We are a start-up developing a tilt-rotor air taxi. Our test pilots need a flying, unmanned subscale demonstrator: a winged VTOL aircraft with four tilting and four fixed rotors and a cabin-shaped body.

1. Five aircraft a year. The first must reach the pilots soon, so nothing may wait months for tooling.
2. At most 5.0 m span, 3.6 m length with probes, and 1.5 m height.
3. Taken apart, every piece must fit a van bed of 3.6 × 1.3 m. Two people rig it with hand tools.
4. Flying mass of 30 kg without payload.
5. It carries 3 kg inside: test equipment now, a hydrogen range extender later, which needs an exhaust outlet. The base is 190 × 110 mm, with four M5 on 160 × 90 mm. The first aircraft fly on batteries alone.
6. The supply is 44.4 V, to suit our chargers, with a peak of 13.3 kW.
7. With payload it hovers for 7 minutes and lands with a fifth of its charge left. On the wing it cruises at 22 m/s or faster.
8. Losing one battery must not end a hover.
9. The pilot's radio stop cuts all rotors but leaves the control surfaces working. A lost link must not cut the rotors. Whoever arms it stays ahead of the rotors.
10. It lands vertically on grass or dry tarmac at up to 1 m/s sink.
11. It flies on dry days, at 0 to 35 °C, and stands in full sun.
12. This is a middle-priced development aircraft: cost matters, but less than an early first flight.
13. The maker is a prototype shop with welding, casting, machining, woodwork, sheet metal, thermoforming, printing and painting, and suppliers for moulding, forging, electronics and composite tube. It has no room for laying up laminates.

**Design reasoning**

**Weight first, because everything hangs from it**

Without lay-up I can't have carbon shells. The choice is between printed shells, which would be many glued pieces at 3 m length, and plastic sheet formed over plywood frames. I take formed ABS, 1.5 mm in the cabin and 1.25 mm aft, on laser-cut frames and bought carbon tubes. The price is mass. My sum in kilograms is fuselage 7.0, wing 5.3, tail 2.0, booms 3.2, motors and propellers 4.0, tilt units 2.2, undercarriage 2.7, batteries 5.2, avionics and servos 2.2, camera 0.6: 34.4 kg. The 30 kg stays as the target, but I size everything for 34.4 + 3 = 37.4 kg, or 367 N.

Four lift rotors of 610 mm give 80 N each and four tilting ones of 508 mm give 72 N each, so 608 N, or 1.66 times the loaded weight. At rated torque I expect 480 N, so hover takes 76% of the continuous rating. The discs cover 1.98 m², which asks an ideal 3.2 kW for 367 N. I allow 6 kW, or 135 A.

**Which rotors swing, and where**

If the front four tilted and the rear four stayed fixed, transition would take 4 × 72 N off the nose at a lever of some 0.6 m, over 170 N·m to trim out. So I tilt one pair ahead of the wing and one pair behind it. The front pair stands upright and swings forward. The rear pair hangs down and swings aft as pushers. They sit on the inner booms at y ±530, hinged at x 549 and 1841. The lift rotors sit on the outer booms at y ±1180. Both sets centre within 5 mm of x 1200.

The pushers decide the tail. A flat tailplane at boom height would lie in their wash. V panels at 42° pass about 0.1 m above it, and a fin below adds yaw stability.

Each tilt hinge is a milled 6061 fork with two flanged 8 mm bearings, bored in one pass, and a cradle of two bent cheeks. A servo straight on the hinge would carry the thrust in its own output, so it lies in the fork and drives through a 21 mm crank and a 24 mm lever. That gears it down by at least 1.14: 6 N·m rated becomes 6.8 N·m at the hinge. The head, some 0.56 kg at 88 mm, asks 0.5 N·m, and thrust off centre by a tenth of the radius asks 72 × 0.025 = 1.8 N·m. A screw head in an arc slot stops the travel at 10° back and 90° over. There is no brake: a servo without power lets its rotor swing. I left it out for mass, but in hover that could drop the aircraft on someone: each tilt servo needs a brake that holds without power, at some cost in mass. Its fit must still be checked, as the servo already takes 44 of the 48 mm inside the boom.

The booms are 50 × 65 × 1 mm aluminium box. At full thrust the opening under the pylon sees 72 N × 601 mm = 43 N·m on about 2,450 mm³, or 18 MPa.

**A wing for a van**

A one-piece wing of 4.5 m won't go on the bed. I split it at the inner booms, so two of each inner boom's four bolts also lock the panel. The boom stays on the centre wing's two bolts when the panel slides off. Each panel brings a 35 × 32 mm carbon spar that engages 250 mm in a sleeve. One panel's lift rotors bend it with 160 N × 0.65 m = 104 N·m, or 82 MPa. Flight at 3.8 g is harder: roughly 450 N at 0.6 m gives 270 N·m and 213 MPa. At the saddle ribs the sleeve sees more: 450 N × 1.05 m = 473 N·m on 1,960 mm³, or 241 MPa from the panel alone, which wants a proof load before first flight.

The wing's top skin is 0.8 mm ABS on 3 mm glass-faced foam, because thin ABS alone would ripple under air load and in the sun. The bottom is 1 mm birch plywood on close ribs. Ribs that seat bolts are printed nylon, backed by 7075 plates at the booms, and each bolt clamps an aluminium sleeve, not nylon. The upturned tips curve both ways and are hollow, so they are printed in resin. Control surfaces are routed cedar with 0.5 mm plywood covers.

At 30 m/s the pressure is 0.55 kPa. A flap of 553 × 72 mm then asks about 1 N·m of its servo's rated 2, and the longer ruddervator about 0.6 of its 1. The ailerons are shorter than the flaps and have the same servo.

**Meeting the ground**

I take 600 N on a main wheel for a 1 m/s landing, over four times its standing load. A telescopic leg needs slides and a damper. A flat 7075 leg, 8 mm thick, is its own spring. At the lower bolts it sees 600 N × 385 mm = 231 N·m on 640 mm³, or 360 MPa, against a yield of about 480. The edges of the threaded holes see about double, which is past yield, so their fatigue life must be worked out before release. If it falls short, the leg must be thicker: at 70 mm wide it already fills the 72 mm between its frames. The inside radius at its knee is 72 mm, nine times its thickness. A milled 7075 plate ties both legs to two 6 mm frames. On dry tarmac the tyres scrub as the legs splay, so each main hub has two 6001 bearings 28 mm apart.

The nose wheel trails on two arms, which lift a plunger against a polyurethane spring. From 300 to 1,100 N over 27 mm it takes 19 J. The nose's share of a 1 m/s landing is about 5 J. It doesn't steer, and no wheel has a brake, because the aircraft lands vertically.

**Two packs and one stop**

Two 11 Ah packs run in parallel, each with its own 200 A fuse and switch. Together they give 300 A × 44.4 V = 13.3 kW. They lie under the windscreen, which comes off as one door, and shift 40 mm each way to trim the centre of gravity by about 6 mm.

A switch closes only if the arming plug is in, and then latches, so a lost link changes nothing. The pilot's stop has its own lead from the receiver. The servos draw from converters ahead of the switches, so surfaces move after a stop. The plug sits on the chin at x 200, ahead of the front discs at every tilt: they reach x 549 − √(254² + 145²) = 257.

Leads rise through the saddle under the wing, run behind the spar and drop through hollow pylons. Wing and tail connectors mate as the panels slide home. A boom is held low on slack leads while its plugs go in.

Motors, propellers, servos, gimbal, wheels and electronics are bought, but for two circuit boards of our own. At five a year, laser cutting, printing and plain forming tools fit, and no piece needs a moulding or casting die.

We build from the inside out: frames on longerons, undercarriage, equipment, shells, centre wing, inner booms, panels, outer booms, tail. Then come the propellers, the battery packs and the windscreen, and the arming plug last. For service, the side hatches open the equipment bay, and each surface servo comes out with its own hatch.

**Against the brief**

1. The processes suit five a year. No die is needed, but the forming tools' delivery time, and with it the first flight, is still to be asked.
2. Met: 4.48 m span of 5.0, 3.23 m length of 3.6, 1.35 m height of 1.5.
3. Sizes met for the bed of 3.6 × 1.3 m. With tail panels off and propellers turned fore and aft, the fuselage is 3.17 × 1.14 m. A bare wing panel is 1.96 m long; its outer boom travels separately. Rigging is to be tested.
4. Missed: 34.4 kg, 4.4 over, and the tilt brakes will add to it. Will you fly at that, or wait and pay for a whole carbon fuselage, wing and tail from outside, which must save 4.4 kg and the brakes' mass out of 14.3 kg? Carbon skins on these frames would save only some 2 kg: 4.4 m² of ABS weigh about 5.7 kg, and carbon at 0.8 kg/m² would weigh 3.5 kg.
5. Met for mounting: four M5 on 160 × 90 mm, between stops 200 mm apart for the 190 mm base. The outlet is fitted under the tail, but the extender must bring its own duct and hydrogen system.
6. 44.4 V is met. The 13.3 kW peak is to be tested: each pack gives 150 A only if they share evenly and their voltage doesn't sag. A fuse should carry three quarters of its rating at most, so they are 150 / 0.75 = 200 A; 150 A fuses would be fully loaded. The battery plugs and each pair of studs are rated at 200 A too. Each motor's own 40 A fuse misses that rule: it carries 36 A at the peak, or 90%, against 135 / 8 = 17 A in hover. How long it bears the peak is to be tested. The rule asks 36 / 0.75 = 48 A, so it must become a 50 A fuse, and the wing and boom connectors' poles of 40 and 45 A must grow with it.
7. To be tested. 22 Ah × 0.8 / 135 A gives 7.8 minutes. The tilting propellers' pitch speed is 0.305 m × 100 rev/s = 30 m/s, which leaves some thrust at 22; the drag there is still to be worked out.
8. To be tested. One pack carries 135 A on its 200 A fuse (68%, where a 150 A fuse would be at 90%), enough to hold and land, hardly to climb.
9. Stop and arming are met by the circuit and the plug's place. The receiver's setting for a lost link is to be tested.
10. To be drop-tested.
11. To be tested. The windscreen lies over the packs. Overheated lithium packs can burn, so it is formed from white sheet, which takes up less of the sun's heat than a dark one. The side hatches over the electronics are still black and must be white too.
12. Not costed.
13. Open: the foam must come ready-faced, and the hull's seams take some 4 m of 25 mm glass tape in epoxy. The shop must say if it has room for that.

**Next**

The model below doesn't have the tilt brakes, the larger motor fuses and connectors or the white side hatches yet. Each brake must hold at least 0.5 + 1.8 = 2.3 N·m at the hinge; its place in the boom and its mass are still to be worked out. These changes, the main legs' fatigue life and your answer on mass hold up the model's release.

design.py (build123d, millimetres) builds the pieces and their assembly, and ends with product, the parts list, where each made piece names the folder of its shop programs. Its other words: bodies: what moves as one, the first standing still; joins: how the copies of a body hold; joints: a tree, each at 0 in the pose drawn; stops: copies that meet at the end of a range; loops: pins that close a linkage; rolls: how it runs on the floor; springs: their two ends; cables: drawn only; order: each copy with the way it comes from, and how far; show: about six seconds of the product at work; along: threaded on before the wire is fixed; carries: the load of its use; yearly: how many are made in a year; spec: the ratings, loads, sizes and flows of such a product; drives: what moves each axis; tools: tool points with their payload; balances: it walks, flies, swims or balances. Part 1 of 6:

FILE: design.py
"""Subscale demonstrator: a winged VTOL aircraft with four tilting and four fixed rotors."""

import math
from bisect import bisect
from functools import cache
from itertools import accumulate
from types import SimpleNamespace

from build123d import *

# X runs aft from the nose, Y to the right wing, Z up from the floor.

LEFT, RIGHT = SIDES = (-1, 1)
SEAM = 0.09  # each skin stands back from a joint by half a glue line
BOND = 0.15  # glue line round frames, ribs and spigots, and the play on each side in a printed socket
PLY, RIB, BEAM = 4, 3, 6
TAPE_W, TAPE_T = 25, 0.3  # glass tape in epoxy, lapping both skins behind a seam
CLEAR = {3: 3.4, 4: 4.5, 5: 5.5, 6: 6.6}
PITCH = {3: 0.5, 4: 0.7, 5: 0.8, 6: 1, 8: 1.25, 12: 1.75}
WASHERS = {3: (7, 3.2, 0.5), 5: (10, 5.3, 1), 6: (12, 6.4, 1.6), 8: (16, 8.4, 1.6)}
PILOT = 2.2  # for 2.9 tapping screws

# Fuselage rows: x, half width, keel, crown, widest line, fullness above and below it
HULL = [(24, 31, 400, 458, 430, 2, 2), (60, 60, 373, 482, 430, 2.1, 2.1), (150, 106, 333, 532, 432, 2.2, 2.2),
        (290, 150, 302, 612, 440, 2.3, 2.4), (460, 184, 281, 700, 455, 2.4, 2.5), (750, 207, 270, 802, 490, 2.7, 2.6),
        (950, 210, 279, 843, 520, 3, 2.6), (1150, 206, 297, 850, 550, 3.2, 2.6), (1415, 190, 332, 839, 590, 3.2, 2.6),
        (1665, 164, 385, 826, 630, 3, 2.5), (1910, 132, 448, 825, 665, 2.8, 2.4), (2140, 100, 525, 824, 695, 2.6, 2.3),
        (2366, 72, 601, 823, 725, 2.5, 2.2), (2500, 58, 642, 823, 745, 2.4, 2.2), (2650, 42, 686, 824, 765, 2.3, 2.1),
        (2770, 22, 724, 825, 780, 2.2, 2), (2834, 5, 750, 823, 788, 2, 2)]
CABIN_WALL, AFT_WALL, PANE_WALL = 1.5, 1.25, 1.25
HULL_DRAFT = 3  # at keel and crown
NOSE_X, JOINT_X, CONE_X, END_X = 24, 1478, 2502, 2834
NOSE_Z = 430
WINDSCREEN = [(0, 431), (140, 413, 900), (480, 378, 1500), (736, 374, 120), (756, 570, 600), (760, 900), (0, 900)]
WINDOW = [(852, 388, 85), (1100, 396, 2000), (1352, 414, 90), (1352, 756, 60), (1120, 772, 1500), (852, 748, 60)]
PANE_GAP, PANE_WASHER = 0.8, (6, 3.1, 0.8)
HATCH_Y, HATCH_GAP = 177, 0.4  # a side hatch's upper and lower edges are scarfed in one plane
LUGS = {"Chin lug": (32, 9, 110), "Hatch lug": (24, 6, 240)}  # diameter, its screw from the middle, radius of the face that lies in the shell
LUG_T, THUMB_HEAD, THUMB_L = 4, (12, 2.5), 10
LUG_PEG, LUG_BORE, FLOAT_NUT = 3, 6.5, (12, 8, 4)  # two pegs place a lug in the shell, and its nut (base, cage, height) floats 1.5 each way
WINDSCREEN_LUGS = [(250, 402, 84), (600, 376, 90), (757, 640, 180)]  # x, z, direction into the pane
WINDOW_LUGS = [(852, 500, 0), (852, 660, 0), (1352, 530, 180), (1352, 660, 180)]
KNOBS = {"Windscreen": [(264, 484), (628, 538)], "Side hatch": [(1170, 443)]}  # x and z of the pulls that lift the panes off
KNOB, KNOB_THREAD = (18, 9, 11), 6  # head, neck and height
CAP_FLANGE, CAP_RECESS, TONGUE = 14, 44, (34, 24, 12, 5)  # the tongue's length and width, and its finger's width and depth

# Frames and floors
NOSE_FRAME, CABIN_FRAME, WING_FRAME = 304, 793, JOINT_X - PLY
JOINT_FRAME, GEAR_FRAME, BOOM_FRAME, TAIL_FRAME = JOINT_X, 1556, 2040, CONE_X - PLY
LONGERON, LONGERON_Y, FLOOR_Z, FLOOR_W, TRAY_W = 15, 72, 390, 200, 206
STRINGER, STRINGER_Y, STRINGER_Z, STRINGER_END = 10, 22, 770, CONE_X + 30
BEAM_Y, BEAM_Z, BEAM_TAB, BEAM_TOP = 101, 735, 30, 815
SADDLE_X, SADDLE_Y, SADDLE_Z, SADDLE_TAB = (1050, 1250), 80, 800, 50
SADDLE_END, SADDLE_BRACE, SADDLE_FRAME_TAB = 28, 13, (748, 778)  # the plate's ends beyond its bolts; two frames and a cross-braced web close beams and plate into a box
SADDLE_NUT, SADDLE_WASHER = (26, 3, 12), 2  # flange, its thickness and the barrel, as long as the plate is thick: a wing bolt clamps only metal
KNEE_Y, KNEE_FOOT, KNEE_END, KNEE_TABS = 32, 410, 470, ((335, 375), (375, 405))  # behind the nose leg, bonded to the belly as far as its foot; its tabs in frame and tray
SILL_AT, SILL_SLOPE, SILL_W = (600, 365), 2.8, 18  # x and z of a rail that stiffens the shell's edge under windscreen and hatch
BOLT_SLEEVES = {5: (8, 5.6), 6: (9, 6.6)}  # they keep the wing's and booms' bolts from crushing nylon
FIT = 0.1  # on each side of a tab or tube in its slot

# Wing
WING_Z, NOSE_R = 828, 10  # flat underside, and the radius that turns it up into the leading edge
SKIN_R, SKIN_TURN = 11, 84.5  # the bottom skin's nose, as tight as the rolls bend it
TOP_WALL, BOTTOM_WALL = 0.8, 1.0
CORE_T, CORE_FRONT = 3, 12  # glass-faced foam under the top skin, from so far behind the leading edge to the rear spar
STRIP_T, STRIP_REACH, TAIL_STRIP_REACH, SPIGOT = 0.8, 9.5, 13, 14  # a rigid strip lines each leading edge as far as the tip's spigot, and both skins are pressed on it
ROOT_Y, PANEL_Y, BEND_Y, TIP_Y = 530, 1640, 1915, 2240
WING_LE, PANEL_LE, BOX_X, HINGE_X = 1000, 1092, 1272, 1283
CENTRE = [(0, 24, 868, 1700), (110, 25, 866, 1640), (200, 31, 858, 1470), (330, 39, 851, 1378), (480, 42, 848, 1355), (530, 42, 848, 1355)]  # y, camber, height at the rear spar, trailing edge
PANEL_CAMBER = 24
WINGLET = [(1640, 1092, 1355, 828, 1), (1670, 1096, 1353, 829, 0.97), (1750, 1112, 1345, 838, 0.87), (1850, 1142, 1338, 859, 0.72),
           (2050, 1218, 1338, 916, 0.45), (2180, 1292, 1346, 962, 0.22), (2240, 1338, 1354, 984, 0.06)]  # y, leading and trailing edge, underside, relative depth
PRINT_WALL, FIN_WALL, BULKHEAD = 1.1, 1.3, 2
BEND_WEBS, BEND_WEB_T, WEB_DRAIN = (0.2, 0.4, 0.6), 0.8, 8  # shear webs in the wing's bend, at these parts of its chord, and the notch at each end that drains its cells
SPAR, SPAR_D, SPAR_WALL, SPAR_ENGAGED = (1112, 850.5), 35, 1.5, 250
SLEEVE_D, SLEEVE_BORE = 39, 35.2
OUTER_SPAR, OUTER_SPAR_D = (1168, 845), 16
CABLE_X, CABLE_Z, CABLE_WAY, CABLE_LIP = 1146, 848, 20, 1.5  # the lip lines the way through a metal plate
REAR_SPAR = 10
CENTRE_RIBS, PANEL_RIBS = (220, 295, 370), (665, 770, 875, 960, 1060, 1440)
SADDLE_RIB, JOINT_RIB, BOOM_RIB, RIB_PLATE = 20, 16, 42, 2
BOLT_SEAT_Z, PAD_Z = 844.5, WING_Z - 0.5
FLAP_Y, FLAP_SPAN, AILERON_Y, AILERON_SPAN = 590, 553, 1255, 384
WING_SURFACE, TAIL_SURFACE = (10, 72), (7, 70)
COVER, COVER_T, SURFACE_WINDOW, SURFACE_BLOCK = (7, 61), 0.5, (12, 54), 9  # behind the hinge; the wood that is left on each side of a hinge
FLAP_DROOP, FLAP_HORN, THROW = 70, 55, 25
HORN, TAIL_HORN, LINK_T, LINK_PLAY = 32, 24, 3, 0.2  # radius of horns and servo arms; thickness of horns and pushrods
WING_SERVO = -65, -3.5  # from the hinge
SERVO, SERVO_HOLES, SERVO_SEAT, SERVO_EAR = (40, 20, 38), (48, 10), 11, 2.5  # standard servo case
SERVO_HATCH, SERVO_HATCH_T, SERVO_HATCH_SCREWS = (-44, 36, 0.5, 52), 2, [(28, 8), (28, 44), (-30, 46.5)]  # from the servo's axis and the surface's end
LEAD_NOTCH = 7, 5  # width and depth, for a tilt servo's lead to pass its window
HORN_PINS, HORN_PIN, HORN_PIN_HOLE = (8, 26), (2.5, 16), 2.6  # behind the hinge
LINK_PIN, TILT_PIN = (4, 3, 3), (6, 5, 6)  # shoulder screws: shoulder, thread and its length
WING_PLUG_AT, TAIL_PLUG_D, TAIL_PLUG_X = (1194, 845), 10, -79  # they mate as a panel slides home
DSUB_FLANGE, DSUB_SCREWS, DSUB_NOSE, DSUB_BODY, DSUB_GAP = (69.3, 12.5, 0.8), 63.5, (55, 7.9, 6), (57.4, 10.6, 18), 6.4  # D-sub shell size 4, IEC 60807
PIN_AT, PIN_D, PIN_L, PIN_TAPER = (1254, 840), 6, 42, 5  # the incidence pin
HINGE_D, HINGE_HOLE, HINGE_LEG, HINGE_NOTCH, HINGE_INSET, HINGE_COLLAR = 4.5, 4.6, 28, 12, 55, (7, 1.5)

# Tail: each panel has its own axes, X along the chord and Z up its hinge line
TAIL_ROOT, TAIL_AXIS_Z, DIHEDRAL, TAIL_SWEEP = (2768, 70), 785, 42, 11
TAIL = [(0, -227, 12.7), (715, -123, 7.7)]  # along the hinge, leading edge, camber
TAIL_SPAN, TAIL_BOX, TAIL_WALL = TAIL[1][0], -8, 1.1
TAIL_RIBS, TAIL_SPAR_X, TAIL_SPAR_D, TAIL_SOCKET = (290, 560), -105, 14, 55
JOINER_D, JOINER_R, JOINER_BORE, TAIL_BULKHEAD = 18, 36, 14.1, 1.5  # a bent tube takes both spars, between the bulkheads of cone and cap
TAIL_SERVO, TAIL_SERVO_HOLES = (35, 15, 30), (42, 0)  # mid-size servo case
TAIL_BAYS = {"Lower": (-128, 64, 0, (-167, -87)), "Upper": (-77, 415, 180, (-98, -28))}  # a servo's axis, top and turn, and its hatch's edges; the lower lies ahead of the spar
TAIL_HATCH, TAIL_HATCH_SCREW, TAIL_FRAME_RIM = (-50, 22), 6, (3, 5, 1)  # its ends from the servo's top, its screws from its edges; the frame's rim under hatch and skin, and its thickness
TAIL_LUGS, TAIL_LUG, TAIL_SCREW_Z = (-195, -40), (14, 10, 18), -10
TAIL_STUB = [((2510, 6), (2826, 4), 1.35), ((2514, 36), (2829, 18), 1.25), ((2529, 64), (2832, 31), 1.08), ((2537, 89), (2834, 44), 1.02)]  # leading and trailing edge (x, span), relative depth
TAIL_TIP = [((2797, 812), (2980, 780), 0.95), ((2810, 832), (2986, 808), 0.8), ((2835, 844), (2991, 832), 0.55), ((2880, 848), (2995, 848), 0.2)]
FIN = [(314, 2742, 2932, 0.6), (555, 2600, 2880, 0.88), (600, 2574, 2870, 0.93), (625, 2554, 2865, 0.98), (650, 2520, 2859, 1.1), (690, 2512, 2850, 1.25), (800, 2512, 2826, 1.3)]  # z, leading and trailing edge, relative depth
FIN_Z, FIN_DOWELS, DOWEL_D, DOWEL_L, DOWEL_REACH = 555, (2670, 2740), 10, 75, 40

BOOM_W, BOOM_H, BOOM_WALL, BOOM_R = 50, 65, 1, 5
INNER_Z, OUTER_Y, OUTER_Z = 778, 1180, 789
TILT_X, LIFT_X = (549, 1841), (650, 1750)
OUTER_ENDS, BOOM_CAP = (590, 1810), 40
INNER_BOLTS, OUTER_BOLTS, BOLT_Y = (1055, 1240), (1080, 1240), 14
NUT_BLOCK, NUT_BLOCK_SCREWS, RIVET_NUT = (39, 14, 6), 9, (5, 9, 6, 0.4)  # an M3 rivet nut's body and head, each across and long
WELL, PYLON_WALL, PYLON_SKIRT = (14, 34, 6), 1.5, 8  # the opening under each pylon: its ends from the bolts, width and radius; how far its lining reaches in
BOOM_PLUG, BOOM_PLUG_Z, PLUG_TAB = (20, 16, 20), (10.5, -10.5), (1176, 1188)  # for the front and the rear end, on a tab that hangs from the pylon
ESC, ESC_EARS, ESC_TAPS = (97, 32, 16), 108, 60
OUTER_ESC_X, INNER_ESC, ESC_DROP = (790, 1515), 175, 8  # the inner ones lie so far from the tilt hinges, in reach from the tube's ends
BRACKET_T, BRACKET_TAB, BRACKET_SCREW = 2.5, (20, 40, 54), 15  # the tab's edges behind the motor and its length; its screw under the boom's middle

# Tilt unit: origin on the hinge, X toward the boom, Y toward the motor, Z along the hinge
FORK_NOSE, FORK_SHOULDER, FORK_END, FORK_W, FORK_BOSS, FORK_WALL = -28.5, 52, 105, 40, 45.7, 2
FORK_WEB, FORK_SCREWS, FORK_PAD, LEAD_X, LEAD_Z = (-9, -5), (62, 96), 23.5, -5, 8
LEAD_HOLE, GROMMET = 16, (13, 19, 1.5)  # a grommet's bore, lip and the lip's thickness
CRADLE_T, CRADLE_W, CRADLE_L, CRADLE_HUB, MOTOR_SEAT = 3, 50, 60, 20, 58
TILT_RANGE = (-10, 90)
STOP_R, STOP_ANGLE, STOP_SLOT = 17, 130, 7.8
TILT_SERVO_X, TILT_SERVO, TILT_SERVO_HOLES, TILT_SERVO_TOP = 72, (65, 30, 44), (74, 17), -21
CRANK, CRANK_T, LEVER, LEVER_ANGLE, COUPLER, SPLINE = 21, 5, 24, 230, 72, 8
FORK_PLUG_X, SOCKET_PLATE = 136, (26, 2)  # where motor and servo plug in, on a plate under the servo's rear screws
HINGE_WASHER = (30, 8.4, 1.5)
SHAFT_D, BEARING, BEARING_RINGS, BEARING_FLANGE, SHIM = 8, (16, 5), (10.6, 11), (18, 1.1), 1  # 688 and F688-2RS bearings
BEARING_SEAT = 15.99  # N7 for their outer rings
WHEEL_BEARINGS = {"Main": (12, 28, 8, 17.1), "Nose": (SHAFT_D, *BEARING, BEARING_RINGS[0])}  # 6001 and 688: bore, outside, width, inner ring

# Motors and propellers
MOTOR_BOLTS = 30  # four M4 on this circle
TILT_MOTOR, LIFT_MOTOR = (58, 58, 58, 8), (88, 32, 56, 9)  # bell diameter, height, base diameter, base height
TILT_HUB, LIFT_HUB, HUB_T, HUB_BOLTS = 81, 34, 12, 20  # the propeller's seat above the motor's base
TILT_PROP, LIFT_PROP = (508, 305, 36), (610, 200, 19)  # diameter, pitch, steepest blade angle
BLADE = [(0.03, 0.08, 0.4), (0.1, 0.1, 0.22), (0.2, 0.15, 0.12), (0.32, 0.18, 0.09), (0.46, 0.17, 0.08), (0.6, 0.15, 0.07), (0.74, 0.12, 0.07), (0.88, 0.085, 0.07), (1, 0.03, 0.1)]  # radius, chord, relative depth
LIFT_PARKED = {LEFT: (25, 65), RIGHT: (115, 35)}  # front and rear

# Undercarriage
MAIN_X, TRACK, MAIN_WHEEL, TYRE_W = 1520, 900, 150, 17
HUBS = {"Main": (-14, 22, 36), "Nose": (-9, 9, 30)}  # a hub's ends from the tyre's middle, and its diameter; the main ones take the tyres' scrub as the legs splay
LEG_T, LEG_W, LEG_SLOPE, LEG_KNEE = 8, (40, 70), 36, (430, 127)
LEG_R = 9 * LEG_T  # the tightest bend that 7075-T6 bears cold
LEG_TOP, LEG_BOLTS, LEG_BOLT_X = 28, (38, 80), 20  # down the slope from the ridge
GEAR_PLATE_T, GEAR_PLATE_R, GEAR_PLATE_END, GEAR_TAB = 9, 20, 88, 36  # its tabs begin so far down the slope
LEG_SLOT = ((1470, 368), (1556, 379), 15)
STRUT_X, STRUT_D, STRUT_WALL, STRUT_Z, STRUT_FLATS = 288, 22, 3, (145, 378), 20
NOSE_WHEEL, NOSE_AXLE_X, NOSE_PLATE_T, NOSE_PLATE_BOLTS = 100, 342, 3, (160, 205)
KNEE_AT, LINK_SWING = (-50, 148), 30  # the trailing link's pivot from the strut's axis, and its travel
LINK_TUBE, LINK_FLOAT, PUSH_X = (7.95, 5.1), 0.25, -7  # pivot and cross tube, the play beside each arm, and the cross tube's place
PLUNGER_D, PLUNGER_HEAD, PLUNGER_TOP, PLUNGER_SLOT = 15.6, (26, 18), 222, 4.2
SPRING_D, SPRING_L, SPRING_FREE = 13, 120, 130  # polyurethane, which damps itself; 30 N/mm: 300 N as fitted, 1100 N and 19 J at the stop
CROSS_FIT = 0.1  # on the strut and its cross bolts
BLOCK_H, BLOCK_W, BLOCK_R, BLOCK_BOLTS = 44, 54, 15, (21, 15)
BACKING_T, BACKING_H = 2, 58  # behind the nose frame

# Fittings
PROBE_D, PROBE_X, PROBE_HEAD = 10, -236, 40
BALL, BALL_D, DAMPER_PITCH, DAMPER, POD_PAD_Z = (157, 0, 232), 144, 66, 8, 316
ANTENNA_X, ANTENNA_L = 1179, 144
VENT_X, VENT_Z, VENT_D, VENT_START, VENT_L, VENT_SLOPE, VENT_HOLE = 2180, 503, 56, 32, 142, 18, 18

# Equipment. The aircraft flies on batteries: of a range extender only the bay and its outlet under the tail are built
PACK, PACK_X, PACK_Y, PACK_SHIFT, STRAP = (200, 91, 64), 560, 48, 40, (20, 1.5)  # so far forward, the packs bring the centre of gravity just ahead of the rotors' middle
PACK_PLUG, PACK_PLUG_AT, RAIL_H, RAIL_TAB = (38, 18, 26, 14), (27, 38), 15, 30  # a plug's width, height and length, and its nose's length
POWER_BOARD, POWER_X, SUPPLY_BOARD, SUPPLY_X, BOARD_INSET, STANDOFF = (100, 130, 2), 858, (110, 130, 1.6), 972, 5, 8
PILOT_X, PILOT_PLATE, GEL = 1065, (60, 100), (14, 8)
PAYLOAD_X, PAYLOAD_BAY, PAYLOAD_BOLTS, TEE_NUT = 1220, (200, 110), (160, 90), (15, 1.2, 6.5)  # it is bolted down with four M5 between two stops; a nut's flange, its thickness and its barrel
SHELF_Y, FUSE_X, SWITCH_X, CONVERTER_X = 84, 865, 975, 1085  # each pack has its fuse and switch on its own side, with a servo supply behind them
FOOTED, FOOT_SCREWS, FOOT_T, CONVERTER = (70, 28, 26), 84, 4, (80, 30, 20)  # the case of a fuse holder or switch
SERVO_FUSE, SERVO_FUSE_X = (56, 16, 16), 760  # on the battery tray, in each servo supply's own feed
PLUG_AT, PLUG_D, PLUG_GRIP = (200, 368), 16, 2.3  # the arming socket, on the right of the chin and clear of every rotor
BOXES = {"Data radio": ((1175, -78), (56, 32, 14)), "Receiver": ((1175, 78), (46, 26, 12))}
AIRSPEED, AIRSPEED_Z, HOSE_D, NIPPLE = (28, 20, 12), 396, 3.5, (1.9, 6)  # a nipple off the probe's axis, and its length
GNSS_X, CONTROLLER = 1850, (44, 84, 22)


# ---------------------------------------------------------------- Geometry

def sin(a):
    return math.sin(math.radians(a))


def cos(a):
    return math.cos(math.radians(a))


def tan(a):
    return math.tan(math.radians(a))


def polar(r, a, about=(0, 0)):
    return about[0] + r * cos(a), about[1] + r * sin(a)


def steps(a, b, count, power=1):
    return [a + (b - a) * (k / (count - 1)) ** power for k in range(count)]


def grid(dx, dy, about=(0, 0)):
    return [(about[0] + i * dx / 2, about[1] + j * dy / 2) for i in SIDES for j in SIDES]


def seat(at, way=(0, 0, 1), x=None):
    """A place whose Z points along way."""
    return Location(Plane(at, x_dir=x, z_dir=way) if x else Plane(at, z_dir=way))


def rod(at, way, d, length):
    return Solid.make_cylinder(d / 2, length, Plane(at, z_dir=way))


def block(x0, x1, y0, y1, z0, z1):
    return Solid.make_box(x1 - x0, y1 - y0, z1 - z0, Plane((x0, y0, z0)))


def prism(face, z0, z1, plane=Plane.XY):
    return Solid.extrude(plane.offset(z0) * face, plane.z_dir * (z1 - z0))


def outline(*corners):
    """A face within corners (x, y) or (x, y, radius)."""
    points, runs, edges = [Vector(c[0], c[1]) for c in corners], [], []
    for k, (p, c) in enumerate(zip(points, corners)):
        a, b = (points[k - 1] - p).normalized(), (points[(k + 1) % len(points)] - p).normalized()
        r, half = c[2] if len(c) > 2 else 0, a.get_angle(b) / 2
        runs.append((p + a * (r / tan(half)), p + (a + b).normalized() * (r / sin(half) - r), p + b * (r / tan(half))) if r else (p,))
    for run, after in zip(runs, runs[1:] + runs[:1]):
        if len(run) > 1:
            edges.append(Edge.make_three_point_arc(*run))
        if (after[0] - run[-1]).length > 1e-4:
            edges.append(Edge.make_line(run[-1], after[0]))
    return Face(Wire(edges))


def panel(x0, x1, y0, y1, r=0):
    return outline((x0, y0, r), (x1, y0, r), (x1, y1, r), (x0, y1, r))


def lever(a, ra, b, rb):
    """The face round two circles."""
    way = math.degrees(math.atan2(b[1] - a[1], b[0] - a[0]))
    open_ = math.degrees(math.acos((ra - rb) / math.dist(a, b)))
    big, small = [polar(ra, way + t, a) for t in (open_, 180, -open_)], [polar(rb, way + t, b) for t in (-open_, 0, open_)]
    return Face(Wire([Edge.make_three_point_arc(*big), Edge.make_line(big[2], small[0]), Edge.make_three_point_arc(*small), Edge.make_line(small[2], big[0])]))


def curve(points, along=None):
    return Edge.make_spline([Vector(p) for p in points], parameters=along or list(range(len(points))))


def ring(*runs):
    """A closed wire: a curve through each run of points, and straight lines between them."""
    edges = []
    for run, after in zip(runs, runs[1:] + runs[:1]):
        if len(run) > 1:
            edges.append(curve(run))
        if (Vector(run[-1]) - Vector(after[0])).length > 1e-6:
            edges.append(Edge.make_line(run[-1], after[0]))
    return Wire(edges)


def turned(*profile):
    """A solid of revolution about Z within corners (r, z)."""
    return Solid.revolve(Plane.XZ * outline(*profile), 360, Axis.Z)


def row_at(rows, u):
    """The sizes at u, on smooth curves through the rows that never overshoot them."""
    def rate(i, c):
        return (rows[i + 1][c] - rows[i][c]) / (rows[i + 1][0] - rows[i][0])

    def slope(i, c):
        p, q = rate(max(i - 1, 0), c), rate(min(i, len(rows) - 2), c)
        return 2 * p * q / (p + q) if p * q > 0 else 0

    k = min(max(bisect([r[0] for r in rows], u) - 1, 0), len(rows) - 2)
    h = rows[k + 1][0] - rows[k][0]
    t = (u - rows[k][0]) / h
    return [(1 + 2 * t) * (1 - t) ** 2 * rows[k][c] + t * (1 - t) ** 2 * h * slope(k, c) + t * t * (3 - 2 * t) * rows[k + 1][c] + t * t * (t - 1) * h * slope(k + 1, c)
            for c in range(1, len(rows[0]))]


def k_factor(radius, t):
    return 0.38 if radius <= t else 0.43 if radius <= 3 * t else 0.5


def allowance(angle, radius, t):
    return math.radians(abs(angle)) * (radius + k_factor(radius, t) * t)


def bent(flat, t, bends):
    """A sheet folded up along bends (x of the bend line, angle, inside radius), one at most on each side of x = 0."""
    def beyond(x, side):
        return panel(*sorted((x, side * 3000)), -3000, 3000)

    flat, web, parts = flat.faces()[0], flat.faces()[0], []
    for x, angle, radius in bends:
        side, length = math.copysign(1, x), allowance(angle, radius, t)
        start = x - side * length / 2
        zone = (flat - beyond(start + side * length / 2, side) - beyond(start, -side)).bounding_box()
        axis = Axis((start, 0, t + radius), (0, -side, 0))
        parts.append(Solid.revolve(Plane.YZ.offset(start) * panel(zone.min.Y, zone.max.Y, 0, t), angle, axis))
        for flange in (flat - beyond(start + side * length, -side)).faces():
            parts.append(prism(Pos(-side * length, 0) * flange, 0, t).rotate(axis, angle))
        web = (web - beyond(start, side)).faces()[0]
    return prism(web, 0, t).fuse(*parts, tol=1e-4).clean()


def drill(places, d):
    """Round holes in the sketch at hand."""
    with Locations(*places):
        Circle(d / 2, mode=Mode.SUBTRACT)


def cut(*shapes):
    add(list(shapes), mode=Mode.SUBTRACT)


def mirrored(shape, plane=Plane.XZ):
    with BuildPart() as part:
        add(shape.mirror(plane))
    return part.part


# ---------------------------------------------------------------- Fuselage

AROUND = steps(0, 180, 29)  # from the crown down to the keel
SIDE_VIEW = Plane.XZ  # sketch X and Y are the aircraft's X and Z; it faces left
UP, DOWN, AFT, AHEAD = (0, 0, 1), (0, 0, -1), (1, 0, 0), (-1, 0, 0)


def hull_wall(x):
    return CABIN_WALL if x < JOINT_X else AFT_WALL


def hull_skin(x, a):
    half, keel, crown, mid, above, below = row_at(HULL, x)
    n, height = (above, crown - mid) if cos(a) > 0 else (below, mid - keel)
    r = (abs(cos(a)) ** n + abs(sin(a)) ** n) ** (-1 / n)
    out = half * r * sin(a)
    return Vector(x, -out, mid + (height - out * tan(HULL_DRAFT)) * r * cos(a))


def hull_normal(x, a):
    return (hull_skin(x, a + 0.05) - hull_skin(x, a - 0.05)).cross(hull_skin(x + 0.5, a) - hull_skin(x - 0.5, a)).normalized()


def hull_point(x, a, depth=0):
    """A point of the left side, depth under the skin."""
    n = hull_normal(x, a)
    p = hull_skin(x, a) - Vector(0, n.Y, n.Z) * (depth / (n.Y ** 2 + n.Z ** 2))
    return Vector(x, 0, p.Z) if a in (0, 180) else p


def hull_side(x, z):
    """The left side's point and outward normal at x and z."""
    low, high = 180, 0
    for _ in range(30):
        a = (low + high) / 2
        low, high = (a, high) if hull_skin(x, a).Z < z else (low, a)
    return hull_skin(x, a), hull_normal(x, a)


def hull_half(x, depth=0):
    return [p if p.Y else Vector(x, -SEAM, p.Z) for p in (hull_point(x, a, depth) for a in AROUND)]


def hull_ring(x, depth=0):
    left = [hull_point(x, a, depth) for a in AROUND]
    points = [Vector(x, -p.Y, p.Z) for p in left[:0:-1]] + left[:-1]
    return Wire([Edge.make_spline(points[14:] + points[:14], periodic=True, parameters=list(range(len(points) + 1)))])


def hull_stations(x0, x1):
    return steps(x0, x1, 48, 1.6) if x0 < 100 else steps(x0, x1, 6 + int((x1 - x0) / 45))


@cache
def hull_shell(x0, x1, sunk=0):
    return Solid.make_loft([ring(hull_half(x, sunk), hull_half(x, hull_wall(x0))[::-1]) for x in hull_stations(x0, x1)])


def hull_solid(x0, x1, depth=0):
    return Solid.make_loft([hull_ring(x, depth) for x in steps(x0, x1, 4 + int((x1 - x0) / 25))])


def keel(x):
    return hull_skin(x, 180)


def through_side(face, start=-5):
    return prism(face, start, 300, SIDE_VIEW)


def pane_outline(corners):
    return Face(outline(*corners).outer_wire().offset_2d(-PANE_GAP, Kind.INTERSECTION))


def lug_seat(name, x, z, way):
    """A lug's place on the left side, just clear of the shell's inside, and its screw's on the pane."""
    def height(u, v):
        q = Vector((plane.location * Pos(u, v)).position)
        return (hull_side(q.X, q.Z)[0] - q).dot(normal)

    point, normal = hull_side(x, z)
    along = Vector(cos(way), -(normal.X * cos(way) + normal.Z * sin(way)) / normal.Y, sin(way))
    plane, screw = Plane(point, along, normal), LUGS[name][1]
    head = max(height(*polar(2.9, a, (screw, 0))) for a in range(0, 360, 45))
    return plane.offset(-CABIN_WALL - 0.03 - LUG_T), Plane(plane.from_local_coords((screw, 0, head - PANE_SUNK)), along, normal)


def lug_pegs(name):
    return [(-LUGS[name][0] / 4, s * LUGS[name][0] / 4) for s in SIDES]


def peg_seats(side):
    """Where the lugs' pegs stand in that shell."""
    return [on_side(lug, side) * Pos(*p, LUG_T + CABIN_WALL) for name, seats in LUG_SEATS.items() for lug, _ in seats for p in lug_pegs(name)]


def knob_seat(x, z):
    point, normal = hull_side(x, z)
    return Plane(point, z_dir=normal).offset(-PANE_SUNK)


def on_side(plane, side):
    """A plane of the left side, as a place on either side."""
    o, x, z = (Vector(v.X, -side * v.Y, v.Z) for v in (plane.origin, plane.x_dir, plane.z_dir))
    return seat(o, z, x)


PANE_SUNK = CABIN_WALL - PANE_WALL  # panes and shell are level on the inside
LUG_SEATS = {name: [lug_seat(name, *lug) for lug in lugs] for name, lugs in zip(LUGS, (WINDSCREEN_LUGS, WINDOW_LUGS))}
KNOB_SEATS = {name: [knob_seat(*at) for at in places] for name, places in KNOBS.items()}
PLUG_SEAT = on_side(Plane(hull_side(*PLUG_AT)[0], z_dir=hull_side(*PLUG_AT)[1]).offset(0.05), RIGHT)
WING_NOTCH = [(WING_LE - 2, WING_Z - 0.3, 12), (JOINT_X + 40, WING_Z - 0.3), (JOINT_X + 40, 900), (WING_LE - 2, 900)]
KEEL_HOLES = {"cabin": [(BALL[0], 12), (STRUT_X, STRUT_D + 1), (ANTENNA_X, 8)], "tail": [(VENT_X, VENT_HOLE)]}  # x, diameter


ANTENNA_AT = keel(ANTENNA_X)


def keel_holes(section):
    return [rod(keel(x) - (0, 0, 15), UP, d, 35) for x, d in KEEL_HOLES[section]]


@cache
def make_cabin_shell_left():
    with BuildPart() as shell:
        add(hull_shell(NOSE_X + SEAM, JOINT_X - SEAM))
        cut(through_side(outline(*WINDSCREEN)))
        cut(through_side(outline(*WINDOW), HATCH_Y - HATCH_GAP))
        cut(through_side(outline(*WING_NOTCH)))
        cut(*keel_holes("cabin"), *[p * rod((0, 0, 1), DOWN, LUG_PEG + 2 * FIT, 5) for p in peg_seats(LEFT)])
    return shell.part


def make_cabin_shell_right():
    with BuildPart() as shell:
        add(make_cabin_shell_left().mirror(Plane.XZ))
        cut(PLUG_SEAT * rod((0, 0, 5), DOWN, PLUG_D, 15))  # arming socket
    return shell.part


@cache
def make_tail_shell_left():
    with BuildPart() as shell:
        add(hull_shell(JOINT_X + SEAM, CONE_X - SEAM))
        cut(block(JOINT_X - 10, CONE_X + 10, -300, 10, WING_Z - 0.3, 900))
        cut(through_side(lever(LEG_SLOT[0], LEG_SLOT[2] / 2, LEG_SLOT[1], LEG_SLOT[2] / 2)))
        cut(*keel_holes("tail"))
    return shell.part


def make_tail_shell_right():
    return mirrored(make_tail_shell_left())


def pane_holes(name, lug):
    return [screw for _, screw in LUG_SEATS[lug]] + KNOB_SEATS[name]


def pane(corners, holes, start=-5):
    with BuildPart() as sheet:
        add(hull_shell(NOSE_X + SEAM, JOINT_X - SEAM, PANE_SUNK))
        add(through_side(pane_outline(corners), start), mode=Mode.INTERSECT)
        cut(*[at.location * rod((0, 0, 3), DOWN, CLEAR[3], 8) for at in holes])
    return sheet.part


@cache
def make_windscreen_left():
    return pane(WINDSCREEN, pane_holes("Windscreen", "Chin lug"))  # formed in two halves that are bonded into one


def make_windscreen_right():
    return mirrored(make_windscreen_left())


@cache
def make_side_hatch_left():
    return pane(WINDOW, pane_holes("Side hatch", "Hatch lug"), HATCH_Y)


def make_side_hatch_right():
    return mirrored(make_side_hatch_left())


CROWN, KEEL = 0, 180
TONGUE_X = NOSE_X + CAP_FLANGE + 2
HULL_TAPES = {"Windscreen tape": (CROWN, TONGUE_X + TONGUE[0] + 1, WINDSCREEN[-2][0] - 4), "Cabin crown tape": (CROWN, WINDSCREEN[-2][0] + 2, WING_LE - 40),
              "Cabin keel tape": (KEEL, NOSE_FRAME + PLY + 1, JOINT_X - PLY - 1), "Tail crown tape": (CROWN, CENTRE[0][3] - 20, TAIL_FRAME - 1), "Tail keel tape": (KEEL, GEAR_FRAME + BEAM + 1, TAIL_FRAME - 1)}


def beside_seam(x, seam, y, depth):
    """The point of the left side that lies y from the crown's or keel's seam, depth under the skin."""
    near, far = seam, 90
    for _ in range(24 if y else 0):
        a = (near + far) / 2
        near, far = (a, far) if -hull_point(x, a, depth).Y < y else (near, a)
    return hull_point(x, near, depth)


def tape_section(x, seam):
    faces = [[beside_seam(x, seam, y, hull_wall(x) + BOND + t) for y in steps(0, TAPE_W / 2, 4)] for t in (0, TAPE_T)]
    outer, inner = ([Vector(x, -p.Y, p.Z) for p in left] for left in faces)
    return ring(faces[0], faces[1][::-1], inner, outer[::-1])


def make_hull_tape(name):
    seam, x0, x1 = HULL_TAPES[name]
    with BuildPart() as tape:
        add(Solid.make_loft([tape_section(x, seam) for x in hull_stations(x0, x1)]))
        if seam == KEEL:
            cut(*keel_holes("cabin"), *keel_holes("tail"))
    return tape.part


def make_windscreen_tongue():
    """Bonded under both halves, it hooks the windscreen's tip into the nose cap."""
    length, width, finger, depth = TONGUE
    top = NOSE_Z + math.sqrt(CAP_RECESS ** 2 - finger ** 2) / 2 - BOND
    with BuildPart() as tongue:
        with BuildSketch(SIDE_VIEW):
            add(outline((TONGUE_X, top - depth), (TONGUE_X + 8, top - depth), (TONGUE_X + length, top + 24), (TONGUE_X + length, top + 50), (TONGUE_X, top + 50)))
        extrude(amount=width / 2, both=True)
        add(hull_solid(TONGUE_X - 5, TONGUE_X + length + 5, CABIN_WALL + BOND), mode=Mode.INTERSECT)
        with BuildSketch(SIDE_VIEW):
            add(outline((TONGUE_X - 9, top - depth), (TONGUE_X + 1, top - depth), (TONGUE_X + 1, top), (TONGUE_X - 6, top), (TONGUE_X - 9, top - 2)))
        extrude(amount=finger / 2, both=True)
    return tongue.part


def lug_top(name, r):
    dome = LUGS[name][2]
    return LUG_T - dome + math.sqrt(dome ** 2 - r ** 2)


@cache
def make_lug(name):
    r, screw = LUGS[name][0] / 2, LUGS[name][1]
    rim, halfway = ((u, lug_top(name, u)) for u in (r, r / 2))
    with BuildPart() as lug:
        with BuildSketch(Plane.XZ):
            with BuildLine():
                Polyline((0, LUG_T), (0, 0), (r, 0), rim)
                ThreePointArc(rim, halfway, (0, LUG_T))
            make_face()
        revolve(axis=Axis.Z)
        add([rod((*p, 0), UP, LUG_PEG, lug_top(name, math.hypot(*p)) + CABIN_WALL) for p in lug_pegs(name)])
        cut(rod((screw, 0, 0), UP, LUG_BORE, LUG_T))
    return lug.part


def make_nose_cap():
    base = Pos(-NOSE_X, 0, -NOSE_Z) * hull_ring(NOSE_X)
    with BuildPart() as cap:
        add(Solid.make_loft([Pos(NOSE_X * f * f, 0, NOSE_Z) * base.transform_geometry(Matrix([[f, 0, 0, 0], [0, f, 0, 0], [0, 0, f, 0]])) for f in steps(0.3, 1, 7)]))
        add(hull_solid(NOSE_X, NOSE_X + CAP_FLANGE, CABIN_WALL + 0.4))  # flange behind shells and windscreen
        cut(rod((NOSE_X + 4, 0, NOSE_Z), AFT, CAP_RECESS, 20), rod((0, 0, NOSE_Z), AFT, PROBE_D + 2 * BOND, 40))
    return cap.part


def make_probe_mast():
    with BuildPart() as mast:
        with BuildSketch():
            Circle(PROBE_D / 2)
            drill([(0, 0)], PROBE_D - 2)
        extrude(amount=NOSE_X + 10 - PROBE_X - PROBE_HEAD)
    return mast.part


def make_pod_pad():
    size, corners = DAMPER_PITCH + 14, grid(DAMPER_PITCH, DAMPER_PITCH, BALL)
    with BuildPart() as pad:
        with BuildSketch(Plane.XY.offset(POD_PAD_Z)):
            with Locations(BALL[:2]):
                RectangleRounded(size, size, 7)
                RectangleRounded(size - 6, size - 6, 4, mode=Mode.SUBTRACT)  # hollow, with a post in each corner
            with Locations(*corners):
                Circle(6)
        extrude(amount=50)
        cut(hull_solid(BALL[0] - 60, BALL[0] + 60, -BOND))
        cut(*[rod((*p, POD_PAD_Z), UP, 4, 5.5) for p in corners])
    return pad.part


VENT_SEAT = seat((VENT_X, 0, VENT_Z), (cos(VENT_SLOPE), 0, sin(VENT_SLOPE)), (0, 1, 0))


def make_vent_elbow():
    r, end = VENT_D / 2, VENT_START + 16
    with BuildPart() as elbow:
        add(VENT_SEAT * turned((0, -r), (r, -r, 16), (r, VENT_START), (r - 1 - BOND, VENT_START), (r - 1 - BOND, end - 1), (r - 1.6, end), (0, end)))
        add(rod((VENT_X, 0, VENT_Z), UP, VENT_HOLE + 14, 55))
        cut(hull_solid(VENT_X - 50, VENT_X + 50, -BOND))
        cut(VENT_SEAT * turned((0, 1.5 - r), (r - 1.5, 1.5 - r, 14.5), (r - 1.5, VENT_START - 3), (r - 2.7, VENT_START - 1.5), (r - 2.7, end), (0, end)), rod((VENT_X, 0, VENT_Z), UP, VENT_HOLE, 60))
    return elbow.part


def make_vent_pipe():
    with BuildPart() as pipe:
        with BuildSketch():
            Circle(VENT_D / 2)
            drill([(0, 0)], VENT_D - 2)
        extrude(amount=VENT_L)
    return pipe.part


# ---------------------------------------------------------------- Frames and floors

GEAR_RIDGE = LEG_KNEE[1] + LEG_KNEE[0] * tan(LEG_SLOPE) + LEG_T / 2 / cos(LEG_SLOPE)  # where the legs' upper faces meet
BLOCK_Z, WEB_Z = STRUT_Z[1] - BLOCK_H / 2, BEAM_Z - RIB
SADDLE_FRAMES = SADDLE_X[0] - SADDLE_END - PLY, SADDLE_X[1] + SADDLE_END
BLOCK_HOLES = grid(2 * BLOCK_BOLTS[0], 2 * BLOCK_BOLTS[1], (0, BLOCK_Z))


def square_holes(y, z, size, play=FIT):
    return [Pos(s * y, z) * panel(-size / 2 - play, size / 2 + play, -size / 2 - play, size / 2 + play) for s in SIDES]


def longeron_holes():
    return square_holes(LONGERON_Y, FLOOR_Z - LONGERON / 2, LONGERON)


def stringer_holes(play=FIT):
    return square_holes(STRINGER_Y, STRINGER_Z, STRINGER, play)


def tab_slots(span, offset):
    """For a tab on each side, along Y of the sketch."""
    return [Pos(s * offset, 0) * panel(-PLY / 2 - FIT, PLY / 2 + FIT, span[0] - FIT, span[1] + FIT) for s in SIDES]


def beam_slots():
    return [Pos(s * BEAM_Y, BEAM_Z) * panel(-BEAM / 2 - FIT, BEAM / 2 + FIT, -FIT, BEAM_TAB + FIT) for s in SIDES]


def gear_slots():
    return [Pos(0, GEAR_RIDGE) * Rot(0, 0, -s * LEG_SLOPE) * panel(*sorted((s * (GEAR_TAB - FIT), s * (GEAR_PLATE_END + FIT))), -FIT, GEAR_PLATE_T + FIT) for s in SIDES]


def window(*half):
    """A lightening hole, from the corners of its right half."""
    return outline(*half, *[(-y, z, r) for y, z, r in half[::-1] if y])


SILL_SEAT = Pos(SILL_AT[0], 0, SILL_AT[1]) * Rot(0, -SILL_SLOPE, 0)


def sill_z(x):
    return SILL_AT[1] + (x - SILL_AT[0]) * tan(SILL_SLOPE)


def sill_y(x):
    """How far out the shell's inside lies there, less a glue line."""
    point, normal = hull_side(x, sill_z(x))
    return -point.Y + (CABIN_WALL + BOND + 0.05) / normal.Y


def sill_notches(x):
    inside = min(sill_y(x), sill_y(x + PLY)) - SILL_W - FIT
    return [panel(*sorted((s * inside, s * 300)), sill_z(x) - FIT, sill_z(x + PLY) + RIB + FIT) for s in SIDES]


@cache
def make_sill():
    edge = [((x - SILL_AT[0]) / cos(SILL_SLOPE), sill_y(x)) for x in steps(NOSE_FRAME + 0.2, JOINT_X - 0.2, 25)]
    lug_x, (lug_d, *_) = WINDSCREEN_LUGS[1][0], LUGS["Chin lug"]
    with BuildPart() as rail:
        with BuildSketch():
            add(Face(ring(edge, [(x, y - SILL_W) for x, y in edge[::-1]])))
            cut(Pos(lug_x - SILL_AT[0], sill_y(lug_x)) * panel(-lug_d / 2, lug_d / 2, -LUG_T - 2.5, 20, 3))
        extrude(amount=RIB)
    return rail.part


def tape_flats(x, t):
    """A frame stands back where a seam's tape passes it."""
    def edge(seam):
        return [beside_seam(u, seam, TAPE_W / 2, hull_wall(x) + TAPE_T + 2 * BOND).Z for u in (x, x + t)]

    seams = [seam for seam, x0, x1 in HULL_TAPES.values() if x0 < x < x1]
    return [panel(-100, 100, *((min(edge(seam)), 900) if seam == CROWN else (0, max(edge(seam))))) for seam in seams]


def frame(x, openings, holes=(), t=PLY):
    """A frame that touches the shell with the narrower of its two faces."""
    half = []
    for a in AROUND:
        p, q = (hull_point(u, a, hull_wall(x) + BOND) for u in (x, x + t))
        p = q if Vector(0, q.Y - p.Y, q.Z - p.Z).dot(hull_normal(x, a)) < 0 else p
        half.append((p.Y, p.Z))
    with BuildPart() as plate:
        with BuildSketch():
            add(Face(ring(half, [(-y, z) for y, z in half[::-1]])))
            cut(panel(-300, 300, WING_Z - 1, 900), *tape_flats(x, t), *openings)
            if holes:
                drill(holes, CLEAR[4])
        extrude(amount=t)
    return plate.part


def make_nose_frame():
    return frame(NOSE_FRAME, [window((125, 412, 20), (108, 545, 60), (0, 612, 70)), *longeron_holes(), *tab_slots(KNEE_TABS[0], KNEE_Y), *sill_notches(NOSE_FRAME)], BLOCK_HOLES)


def make_backing_plate():
    """It spreads the pull of the nose block's screws over the frame, from knee to knee."""
    with BuildPart() as plate:
        with BuildSketch():
            with Locations((0, BLOCK_Z)):
                RectangleRounded(2 * KNEE_Y - PLY - 1, BACKING_H, 4)
            drill(BLOCK_HOLES, CLEAR[4])
        extrude(amount=BACKING_T)
    return plate.part


@cache
def make_nose_knee():
    """It leads the nose leg's moment from the frame into the battery tray above and the belly below."""
    back = NOSE_FRAME + PLY
    foot = [(x, beside_seam(x, KEEL, KNEE_Y + PLY / 2, CABIN_WALL + BOND).Z) for x in steps(back, KNEE_FOOT, 5)]
    with BuildPart() as knee:
        with BuildSketch():
            add(Face(ring(foot, [(KNEE_END, FLOOR_Z - 14)], [(KNEE_END, FLOOR_Z)], [(back, FLOOR_Z)])))
            add([panel(NOSE_FRAME, back, *KNEE_TABS[0]), panel(*KNEE_TABS[1], FLOOR_Z, FLOOR_Z + PLY)])
            cut(lever((back + 48, 343), 27, (KNEE_FOOT - 5, 348), 24))
        extrude(amount=PLY)
    return knee.part


def make_cabin_frame():
    return frame(CABIN_FRAME, [window((178, 400, 40), (172, 620, 200), (125, 715, 40)), window((75, WEB_Z - SEAM, 12), (60, 783, 20)), window((70, 302, 18), (140, 358, 12)), *longeron_holes(), *beam_slots(), *sill_notches(CABIN_FRAME)])


def stringer_windows(z, y):
    return [outline((s * 40, z, 12), (s * y, z, 12), (s * y, 803, 20), (s * 40, 810, 12)) for s in SIDES]


def cabin_door():
    return [window((125, 450, 40), (162, 580, 150), (150, 718, 40)), *stringer_windows(WEB_Z - SEAM, 86)]


def make_wing_frame():
    return frame(WING_FRAME, [*cabin_door(), *longeron_holes(), *beam_slots(), *sill_notches(WING_FRAME)])


def make_joint_frame():
    return frame(JOINT_FRAME, [*cabin_door(), *stringer_holes(), *gear_slots()], t=BEAM)


def make_gear_frame():
    return frame(GEAR_FRAME, [window((112, 470, 40), (154, 590, 150), (142, 735, 50)), *stringer_windows(750, 92), *stringer_holes(), *gear_slots()], t=BEAM)


def make_boom_frame():
    return frame(BOOM_FRAME, [window((62, 522, 50), (94, 660, 120), (80, 750, 30)), *stringer_holes()])


def make_tail_frame():
    return frame(TAIL_FRAME, [window((22, 668, 18), (40, 750, 16)), *stringer_holes()])

def beam_tabs():
    middle = sum(SADDLE_X) / 2
    return [(middle + s * 95 - SADDLE_TAB / 2, middle + s * 95 + SADDLE_TAB / 2) for s in SIDES]


@cache
def make_saddle_beam():
    x0, x1, top = CABIN_FRAME + PLY, WING_FRAME, BEAM_Z + BEAM_TAB
    with BuildPart() as beam:
        with BuildSketch():
            add(outline((x0 - PLY, BEAM_Z), (x1 + PLY - SEAM, BEAM_Z), (x1 + PLY - SEAM, top), (x1, top), (x1, top + 12), (SADDLE_X[1] + 40, BEAM_TOP, 60),
                        (SADDLE_X[0] - 40, BEAM_TOP, 60), (x0, top + 12), (x0, top), (x0 - PLY, top)))
            cut(*[panel(a - FIT, b + FIT, SADDLE_Z - FIT, SADDLE_Z + BEAM + FIT) for a, b in beam_tabs()])
            cut(*[panel(x - BOND, x + PLY + BOND, SADDLE_FRAME_TAB[0] - FIT, SADDLE_FRAME_TAB[1] + FIT) for x in SADDLE_FRAMES])
            for ends in (((850, 12), (895, 16)), ((945, 19), (980, 22)), ((1095, 20), (1125, 20)), ((1180, 20), (1210, 20)), ((1320, 21), (1345, 19)), ((1395, 15), (1425, 12))):
                cut(lever(*[v for x, r in ends for v in ((x, BEAM_Z + 14 + r), r)]))
        extrude(amount=BEAM)
    return beam.part


def saddle_bolts():
    return [(x, s * SADDLE_Y) for x in SADDLE_X for s in SIDES]


BEAM_INSIDE = BEAM_Y - BEAM / 2 - FIT


def make_saddle_plate():
    with BuildPart() as plate:
        with BuildSketch():
            add(panel(SADDLE_X[0] - SADDLE_END, SADDLE_X[1] + SADDLE_END, -BEAM_INSIDE, BEAM_INSIDE))
            add([panel(a, b, -BEAM_INSIDE - BEAM, BEAM_INSIDE + BEAM) for a, b in beam_tabs()])
            cut(panel(SADDLE_X[0] + 5, SADDLE_X[1] - 5, -62, 62, 25))
            drill(saddle_bolts(), SADDLE_NUT[2] + 2 * FIT)
        extrude(amount=BEAM)
    return plate.part


@cache
def make_saddle_frame():
    """At each end of the saddle plate, it leads the wing's side load down into the web."""
    with BuildPart() as plate:
        with BuildSketch():
            add([panel(-BEAM_INSIDE, BEAM_INSIDE, BEAM_Z, SADDLE_Z + BEAM), panel(-BEAM_INSIDE - BEAM, BEAM_INSIDE + BEAM, *SADDLE_FRAME_TAB)])
            drill([(y, (BEAM_Z + SADDLE_Z) / 2) for y in (-60, 0, 60)], 44)
        extrude(amount=PLY)
    return plate.part


def make_saddle_web():
    """Bonded under both beams, it leads that load on to the cabin frame and the wing frame, on whose sills its tabs lie."""
    half, ends, rim = BEAM_Y + BEAM / 2, (CABIN_FRAME + PLY + FIT, WING_FRAME - FIT), BEAM + 1
    bays = (ends[0], SADDLE_FRAMES[0] + PLY + 3), (SADDLE_FRAMES[1] - 3, ends[1])
    with BuildPart() as web:
        with BuildSketch():
            add(panel(*ends, -half, half))
            cut(*[panel(x0 + 10, x1 - 10, rim - half, half - rim, 4) for x0, x1 in bays])
            cut(panel(bays[0][1], bays[1][0], rim - half, half - rim, 4))  # for the harness, and to reach the nuts
            add([lever((x0 + rim, s * (half - rim)), SADDLE_BRACE / 2, (x1 - rim, s * (rim - half)), SADDLE_BRACE / 2) for x0, x1 in bays for s in SIDES])
            add([panel(x, x + PLY + 2, *sorted((s * 41, s * 61))) if x < SADDLE_X[0] else panel(x, JOINT_FRAME - SEAM, *sorted((s * 53, s * 73))) for x in (CABIN_FRAME, ends[1] - 2) for s in SIDES])
        extrude(amount=RIB)
    return web.part


def saddle_nut_profile():
    flange, t, barrel = SADDLE_NUT
    return [(barrel / 2 - 0.4, BEAM), (barrel / 2, BEAM - 0.4), (barrel / 2, 0), (flange / 2, 0), (flange / 2, -t)]


@cache
def make_saddle_nut():
    with BuildPart() as nut:
        add(turned((3, BEAM), *saddle_nut_profile(), (3, -SADDLE_NUT[1])))
    return nut.part


def make_saddle_washer():
    return make_tube(SADDLE_NUT[0], CLEAR[6], SADDLE_WASHER)


def strap_slots(shift=0):
    return [(PACK_X + shift + i * (PACK[0] + STRAP[1] + 0.2) / 2, j * PACK_Y) for i in SIDES for j in SIDES]


RAILS, RAIL_TABS = (-2 * PACK_Y, 0, 2 * PACK_Y), [(PACK_X + s * 80 - RAIL_TAB / 2, PACK_X + s * 80 + RAIL_TAB / 2) for s in SIDES]


def make_battery_tray():
    with BuildPart() as tray:
        with BuildSketch():
            add(panel(NOSE_FRAME + PLY + FIT, CABIN_FRAME - FIT, -TRAY_W / 2, TRAY_W / 2, 6))
            with Locations(*[p for shift in (-PACK_SHIFT, 0, PACK_SHIFT) for p in strap_slots(shift)]):
                SlotOverall(STRAP[0] + 6, 5, rotation=90, mode=Mode.SUBTRACT)
            cut(panel(NOSE_FRAME + 30, KNEE_END, -18, 18, 12), panel(PACK_X - 45, PACK_X + 45, -55, 55, 20), panel(PACK_X + 158, CABIN_FRAME - 20, -55, 55, 20))
            cut(*[Rot(0, 0, -90) * slot for slot in tab_slots(KNEE_TABS[1], KNEE_Y)])
            cut(*[panel(x0 - FIT, x1 + FIT, y - PLY / 2 - FIT, y + PLY / 2 + FIT) for x0, x1 in RAIL_TABS for y in RAILS])
        extrude(amount=PLY)
    return tray.part


@cache
def make_battery_rail():
    reach, deck = PACK[0] / 2 + PACK_SHIFT / 2, FLOOR_Z + PLY
    with BuildPart() as rail:
        with BuildSketch():
            add(outline((PACK_X - reach, deck), (PACK_X + reach, deck), (PACK_X + reach, deck + RAIL_H, 8), (PACK_X - reach, deck + RAIL_H, 8)))
            add([panel(*span, FLOOR_Z, deck) for span in RAIL_TABS])
        extrude(amount=PLY)
    return rail.part


def board_holes(size, x=0):
    return grid(size[0] - 2 * BOARD_INSET, size[1] - 2 * BOARD_INSET, (x, 0))


def feet(x, side):
    """The screws of a fuse holder or a battery switch."""
    return [(x + s * FOOT_SCREWS / 2, side * SHELF_Y) for s in SIDES]


PAYLOAD_NUTS, PAYLOAD_STOPS = grid(*PAYLOAD_BOLTS, (PAYLOAD_X, 0)), [PAYLOAD_X + s * (PAYLOAD_BAY[0] + PLY) / 2 for s in SIDES]
STOP_TABS = [(s * 32 - RAIL_TAB / 2, s * 32 + RAIL_TAB / 2) for s in SIDES]


def make_equipment_floor():
    with BuildPart() as floor:
        with BuildSketch():
            add(panel(CABIN_FRAME + PLY + FIT, WING_FRAME - FIT, -FLOOR_W / 2, FLOOR_W / 2, 6))
            cut(*[panel(*sorted((PAYLOAD_X + s * 12, PAYLOAD_X + s * 64)), -55, 55, 15) for s in SIDES], panel(PAYLOAD_STOPS[1] + 15, WING_FRAME - 15, -60, 60, 20))
            cut(*[panel(x - size[0] / 2 + 14, x + size[0] / 2 - 14, -50, 50, 12) for size, x in ((POWER_BOARD, POWER_X), (SUPPLY_BOARD, SUPPLY_X))])  # air for the boards
            cut(*[panel(x - PLY / 2 - FIT, x + PLY / 2 + FIT, y0 - FIT, y1 + FIT) for x in PAYLOAD_STOPS for y0, y1 in STOP_TABS])
            drill(PAYLOAD_NUTS, TEE_NUT[2])
            drill(board_holes(POWER_BOARD, POWER_X) + board_holes(SUPPLY_BOARD, SUPPLY_X) + [p for x in (FUSE_X, SWITCH_X) for side in SIDES for p in feet(x, side)], CLEAR[3])
        extrude(amount=PLY)
    return floor.part


@cache
def make_payload_stop():
    half, deck = PAYLOAD_BAY[1] / 2, FLOOR_Z + PLY
    with BuildPart() as stop:
        with BuildSketch():
            add(outline((-half, deck), (half, deck), (half, deck + RAIL_H, 8), (-half, deck + RAIL_H, 8)))
            add([panel(*span, FLOOR_Z, deck) for span in STOP_TABS])
        extrude(amount=PLY)
    return stop.part


def make_pilot_plate():
    with BuildPart() as plate:
        with BuildSketch():
            RectangleRounded(*PILOT_PLATE, 6)
        extrude(amount=RIB)
    return plate.part


def board(size):
    with BuildPart() as plate:
        with BuildSketch():
            Rectangle(*size[:2])
            drill(board_holes(size), 3.2)
        extrude(amount=size[2])
    return plate.part


def make_power_board():
    return board(POWER_BOARD)


def make_supply_board():
    return board(SUPPLY_BOARD)


# ---------------------------------------------------------------- Undercarriage

LEG_TURN, MAIN_AXLE_D = 90 - LEG_SLOPE, WHEEL_BEARINGS["Main"][0]
LEG_TANGENT = (LEG_R + LEG_T / 2) * tan(LEG_TURN / 2)
LEG_BEND = LEG_KNEE[1] - MAIN_WHEEL / 2 - LEG_TANGENT, allowance(LEG_TURN, LEG_R, LEG_T)  # its start above the axle, and its length
LEG_BENDS = [(LEG_BEND[0] + LEG_BEND[1] / 2, LEG_TURN, LEG_R)]


def slope_seat(side):
    """On the upper face of that leg, at the ridge: X runs down the slope."""
    return seat((MAIN_X, 0, GEAR_RIDGE), (0, side * sin(LEG_SLOPE), cos(LEG_SLOPE)), (0, side * cos(LEG_SLOPE), -sin(LEG_SLOPE)))


def leg_bolts(side):
    return [slope_seat(side) * Pos(u, s * LEG_BOLT_X) for u in LEG_BOLTS for s in SIDES]


def leg_seat(side):
    return seat((MAIN_X, side * (LEG_KNEE[0] + LEG_T / 2), MAIN_WHEEL / 2), (0, -side, 0), UP)


def leg_flat():
    knee = LEG_KNEE[0] * cos(LEG_SLOPE) + (GEAR_RIDGE - LEG_KNEE[1]) * sin(LEG_SLOPE)
    start = sum(LEG_BEND)
    top = start + knee - LEG_TANGENT - LEG_TOP
    half = [(-15, LEG_W[0] / 2, 12), (start + 5, LEG_W[0] / 2), (top - 100, LEG_W[1] / 2), (top, LEG_W[1] / 2, 5)]
    return outline(*half, *[(c[0], -c[1], *c[2:]) for c in half[::-1]])


@cache
def make_main_leg():
    with BuildPart() as leg:
        add(bent(leg_flat(), LEG_T, LEG_BENDS))
        cut(rod((0, 0, 0), UP, MAIN_AXLE_D, LEG_T))
        cut(*[leg_seat(RIGHT).inverse() * p * rod((0, 0, 0), DOWN, 5, LEG_T) for p in leg_bolts(RIGHT)])
    return leg.part


GEAR_PLATE_L = GEAR_FRAME - JOINT_FRAME + BEAM  # over its tabs
GEAR_PLATE_SEAT = seat(((JOINT_FRAME + GEAR_FRAME + BEAM) / 2, 0, GEAR_RIDGE), AFT, (0, 1, 0))


def on_slope(u, v):
    """A point u down the right slope and v above the leg, from the ridge."""
    return u * cos(LEG_SLOPE) + v * sin(LEG_SLOPE), v * cos(LEG_SLOPE) - u * sin(LEG_SLOPE)


def gear_plate_profile():
    half = [on_slope(GEAR_PLATE_END, 0), on_slope(GEAR_PLATE_END, GEAR_PLATE_T)]
    return outline((0, 0, GEAR_PLATE_R), *half, (0, GEAR_PLATE_T / cos(LEG_SLOPE), GEAR_PLATE_R), *[(-y, z) for y, z in half[::-1]])


def gear_plate_relief():
    """What is taken off each end, between the tabs."""
    half = [on_slope(GEAR_TAB, -8), on_slope(GEAR_TAB, GEAR_PLATE_T + 30)]
    return outline(*half, *[(-y, z) for y, z in half[::-1]])


def make_gear_plate():
    with BuildPart() as plate:
        with BuildSketch():
            add(gear_plate_profile())
        extrude(amount=GEAR_PLATE_L / 2, both=True)
        cut(*[prism(gear_plate_relief(), s * (GEAR_PLATE_L / 2 - BEAM - FIT), s * GEAR_PLATE_L) for s in SIDES])
        cut(*[GEAR_PLATE_SEAT.inverse() * p * rod((0, 0, 0), UP, CLEAR[5], GEAR_PLATE_T) for s in SIDES for p in leg_bolts(s)])
    return plate.part


def nose_block_profile():
    back, r = NOSE_FRAME - STRUT_X, BLOCK_R
    return outline((back, -BLOCK_W / 2), (back, BLOCK_W / 2), (back - 6, BLOCK_W / 2), (back - 6, r, 6.5), (-r, r, 11), (-r, -r, 11), (back - 6, -r, 6.5), (back - 6, -BLOCK_W / 2))
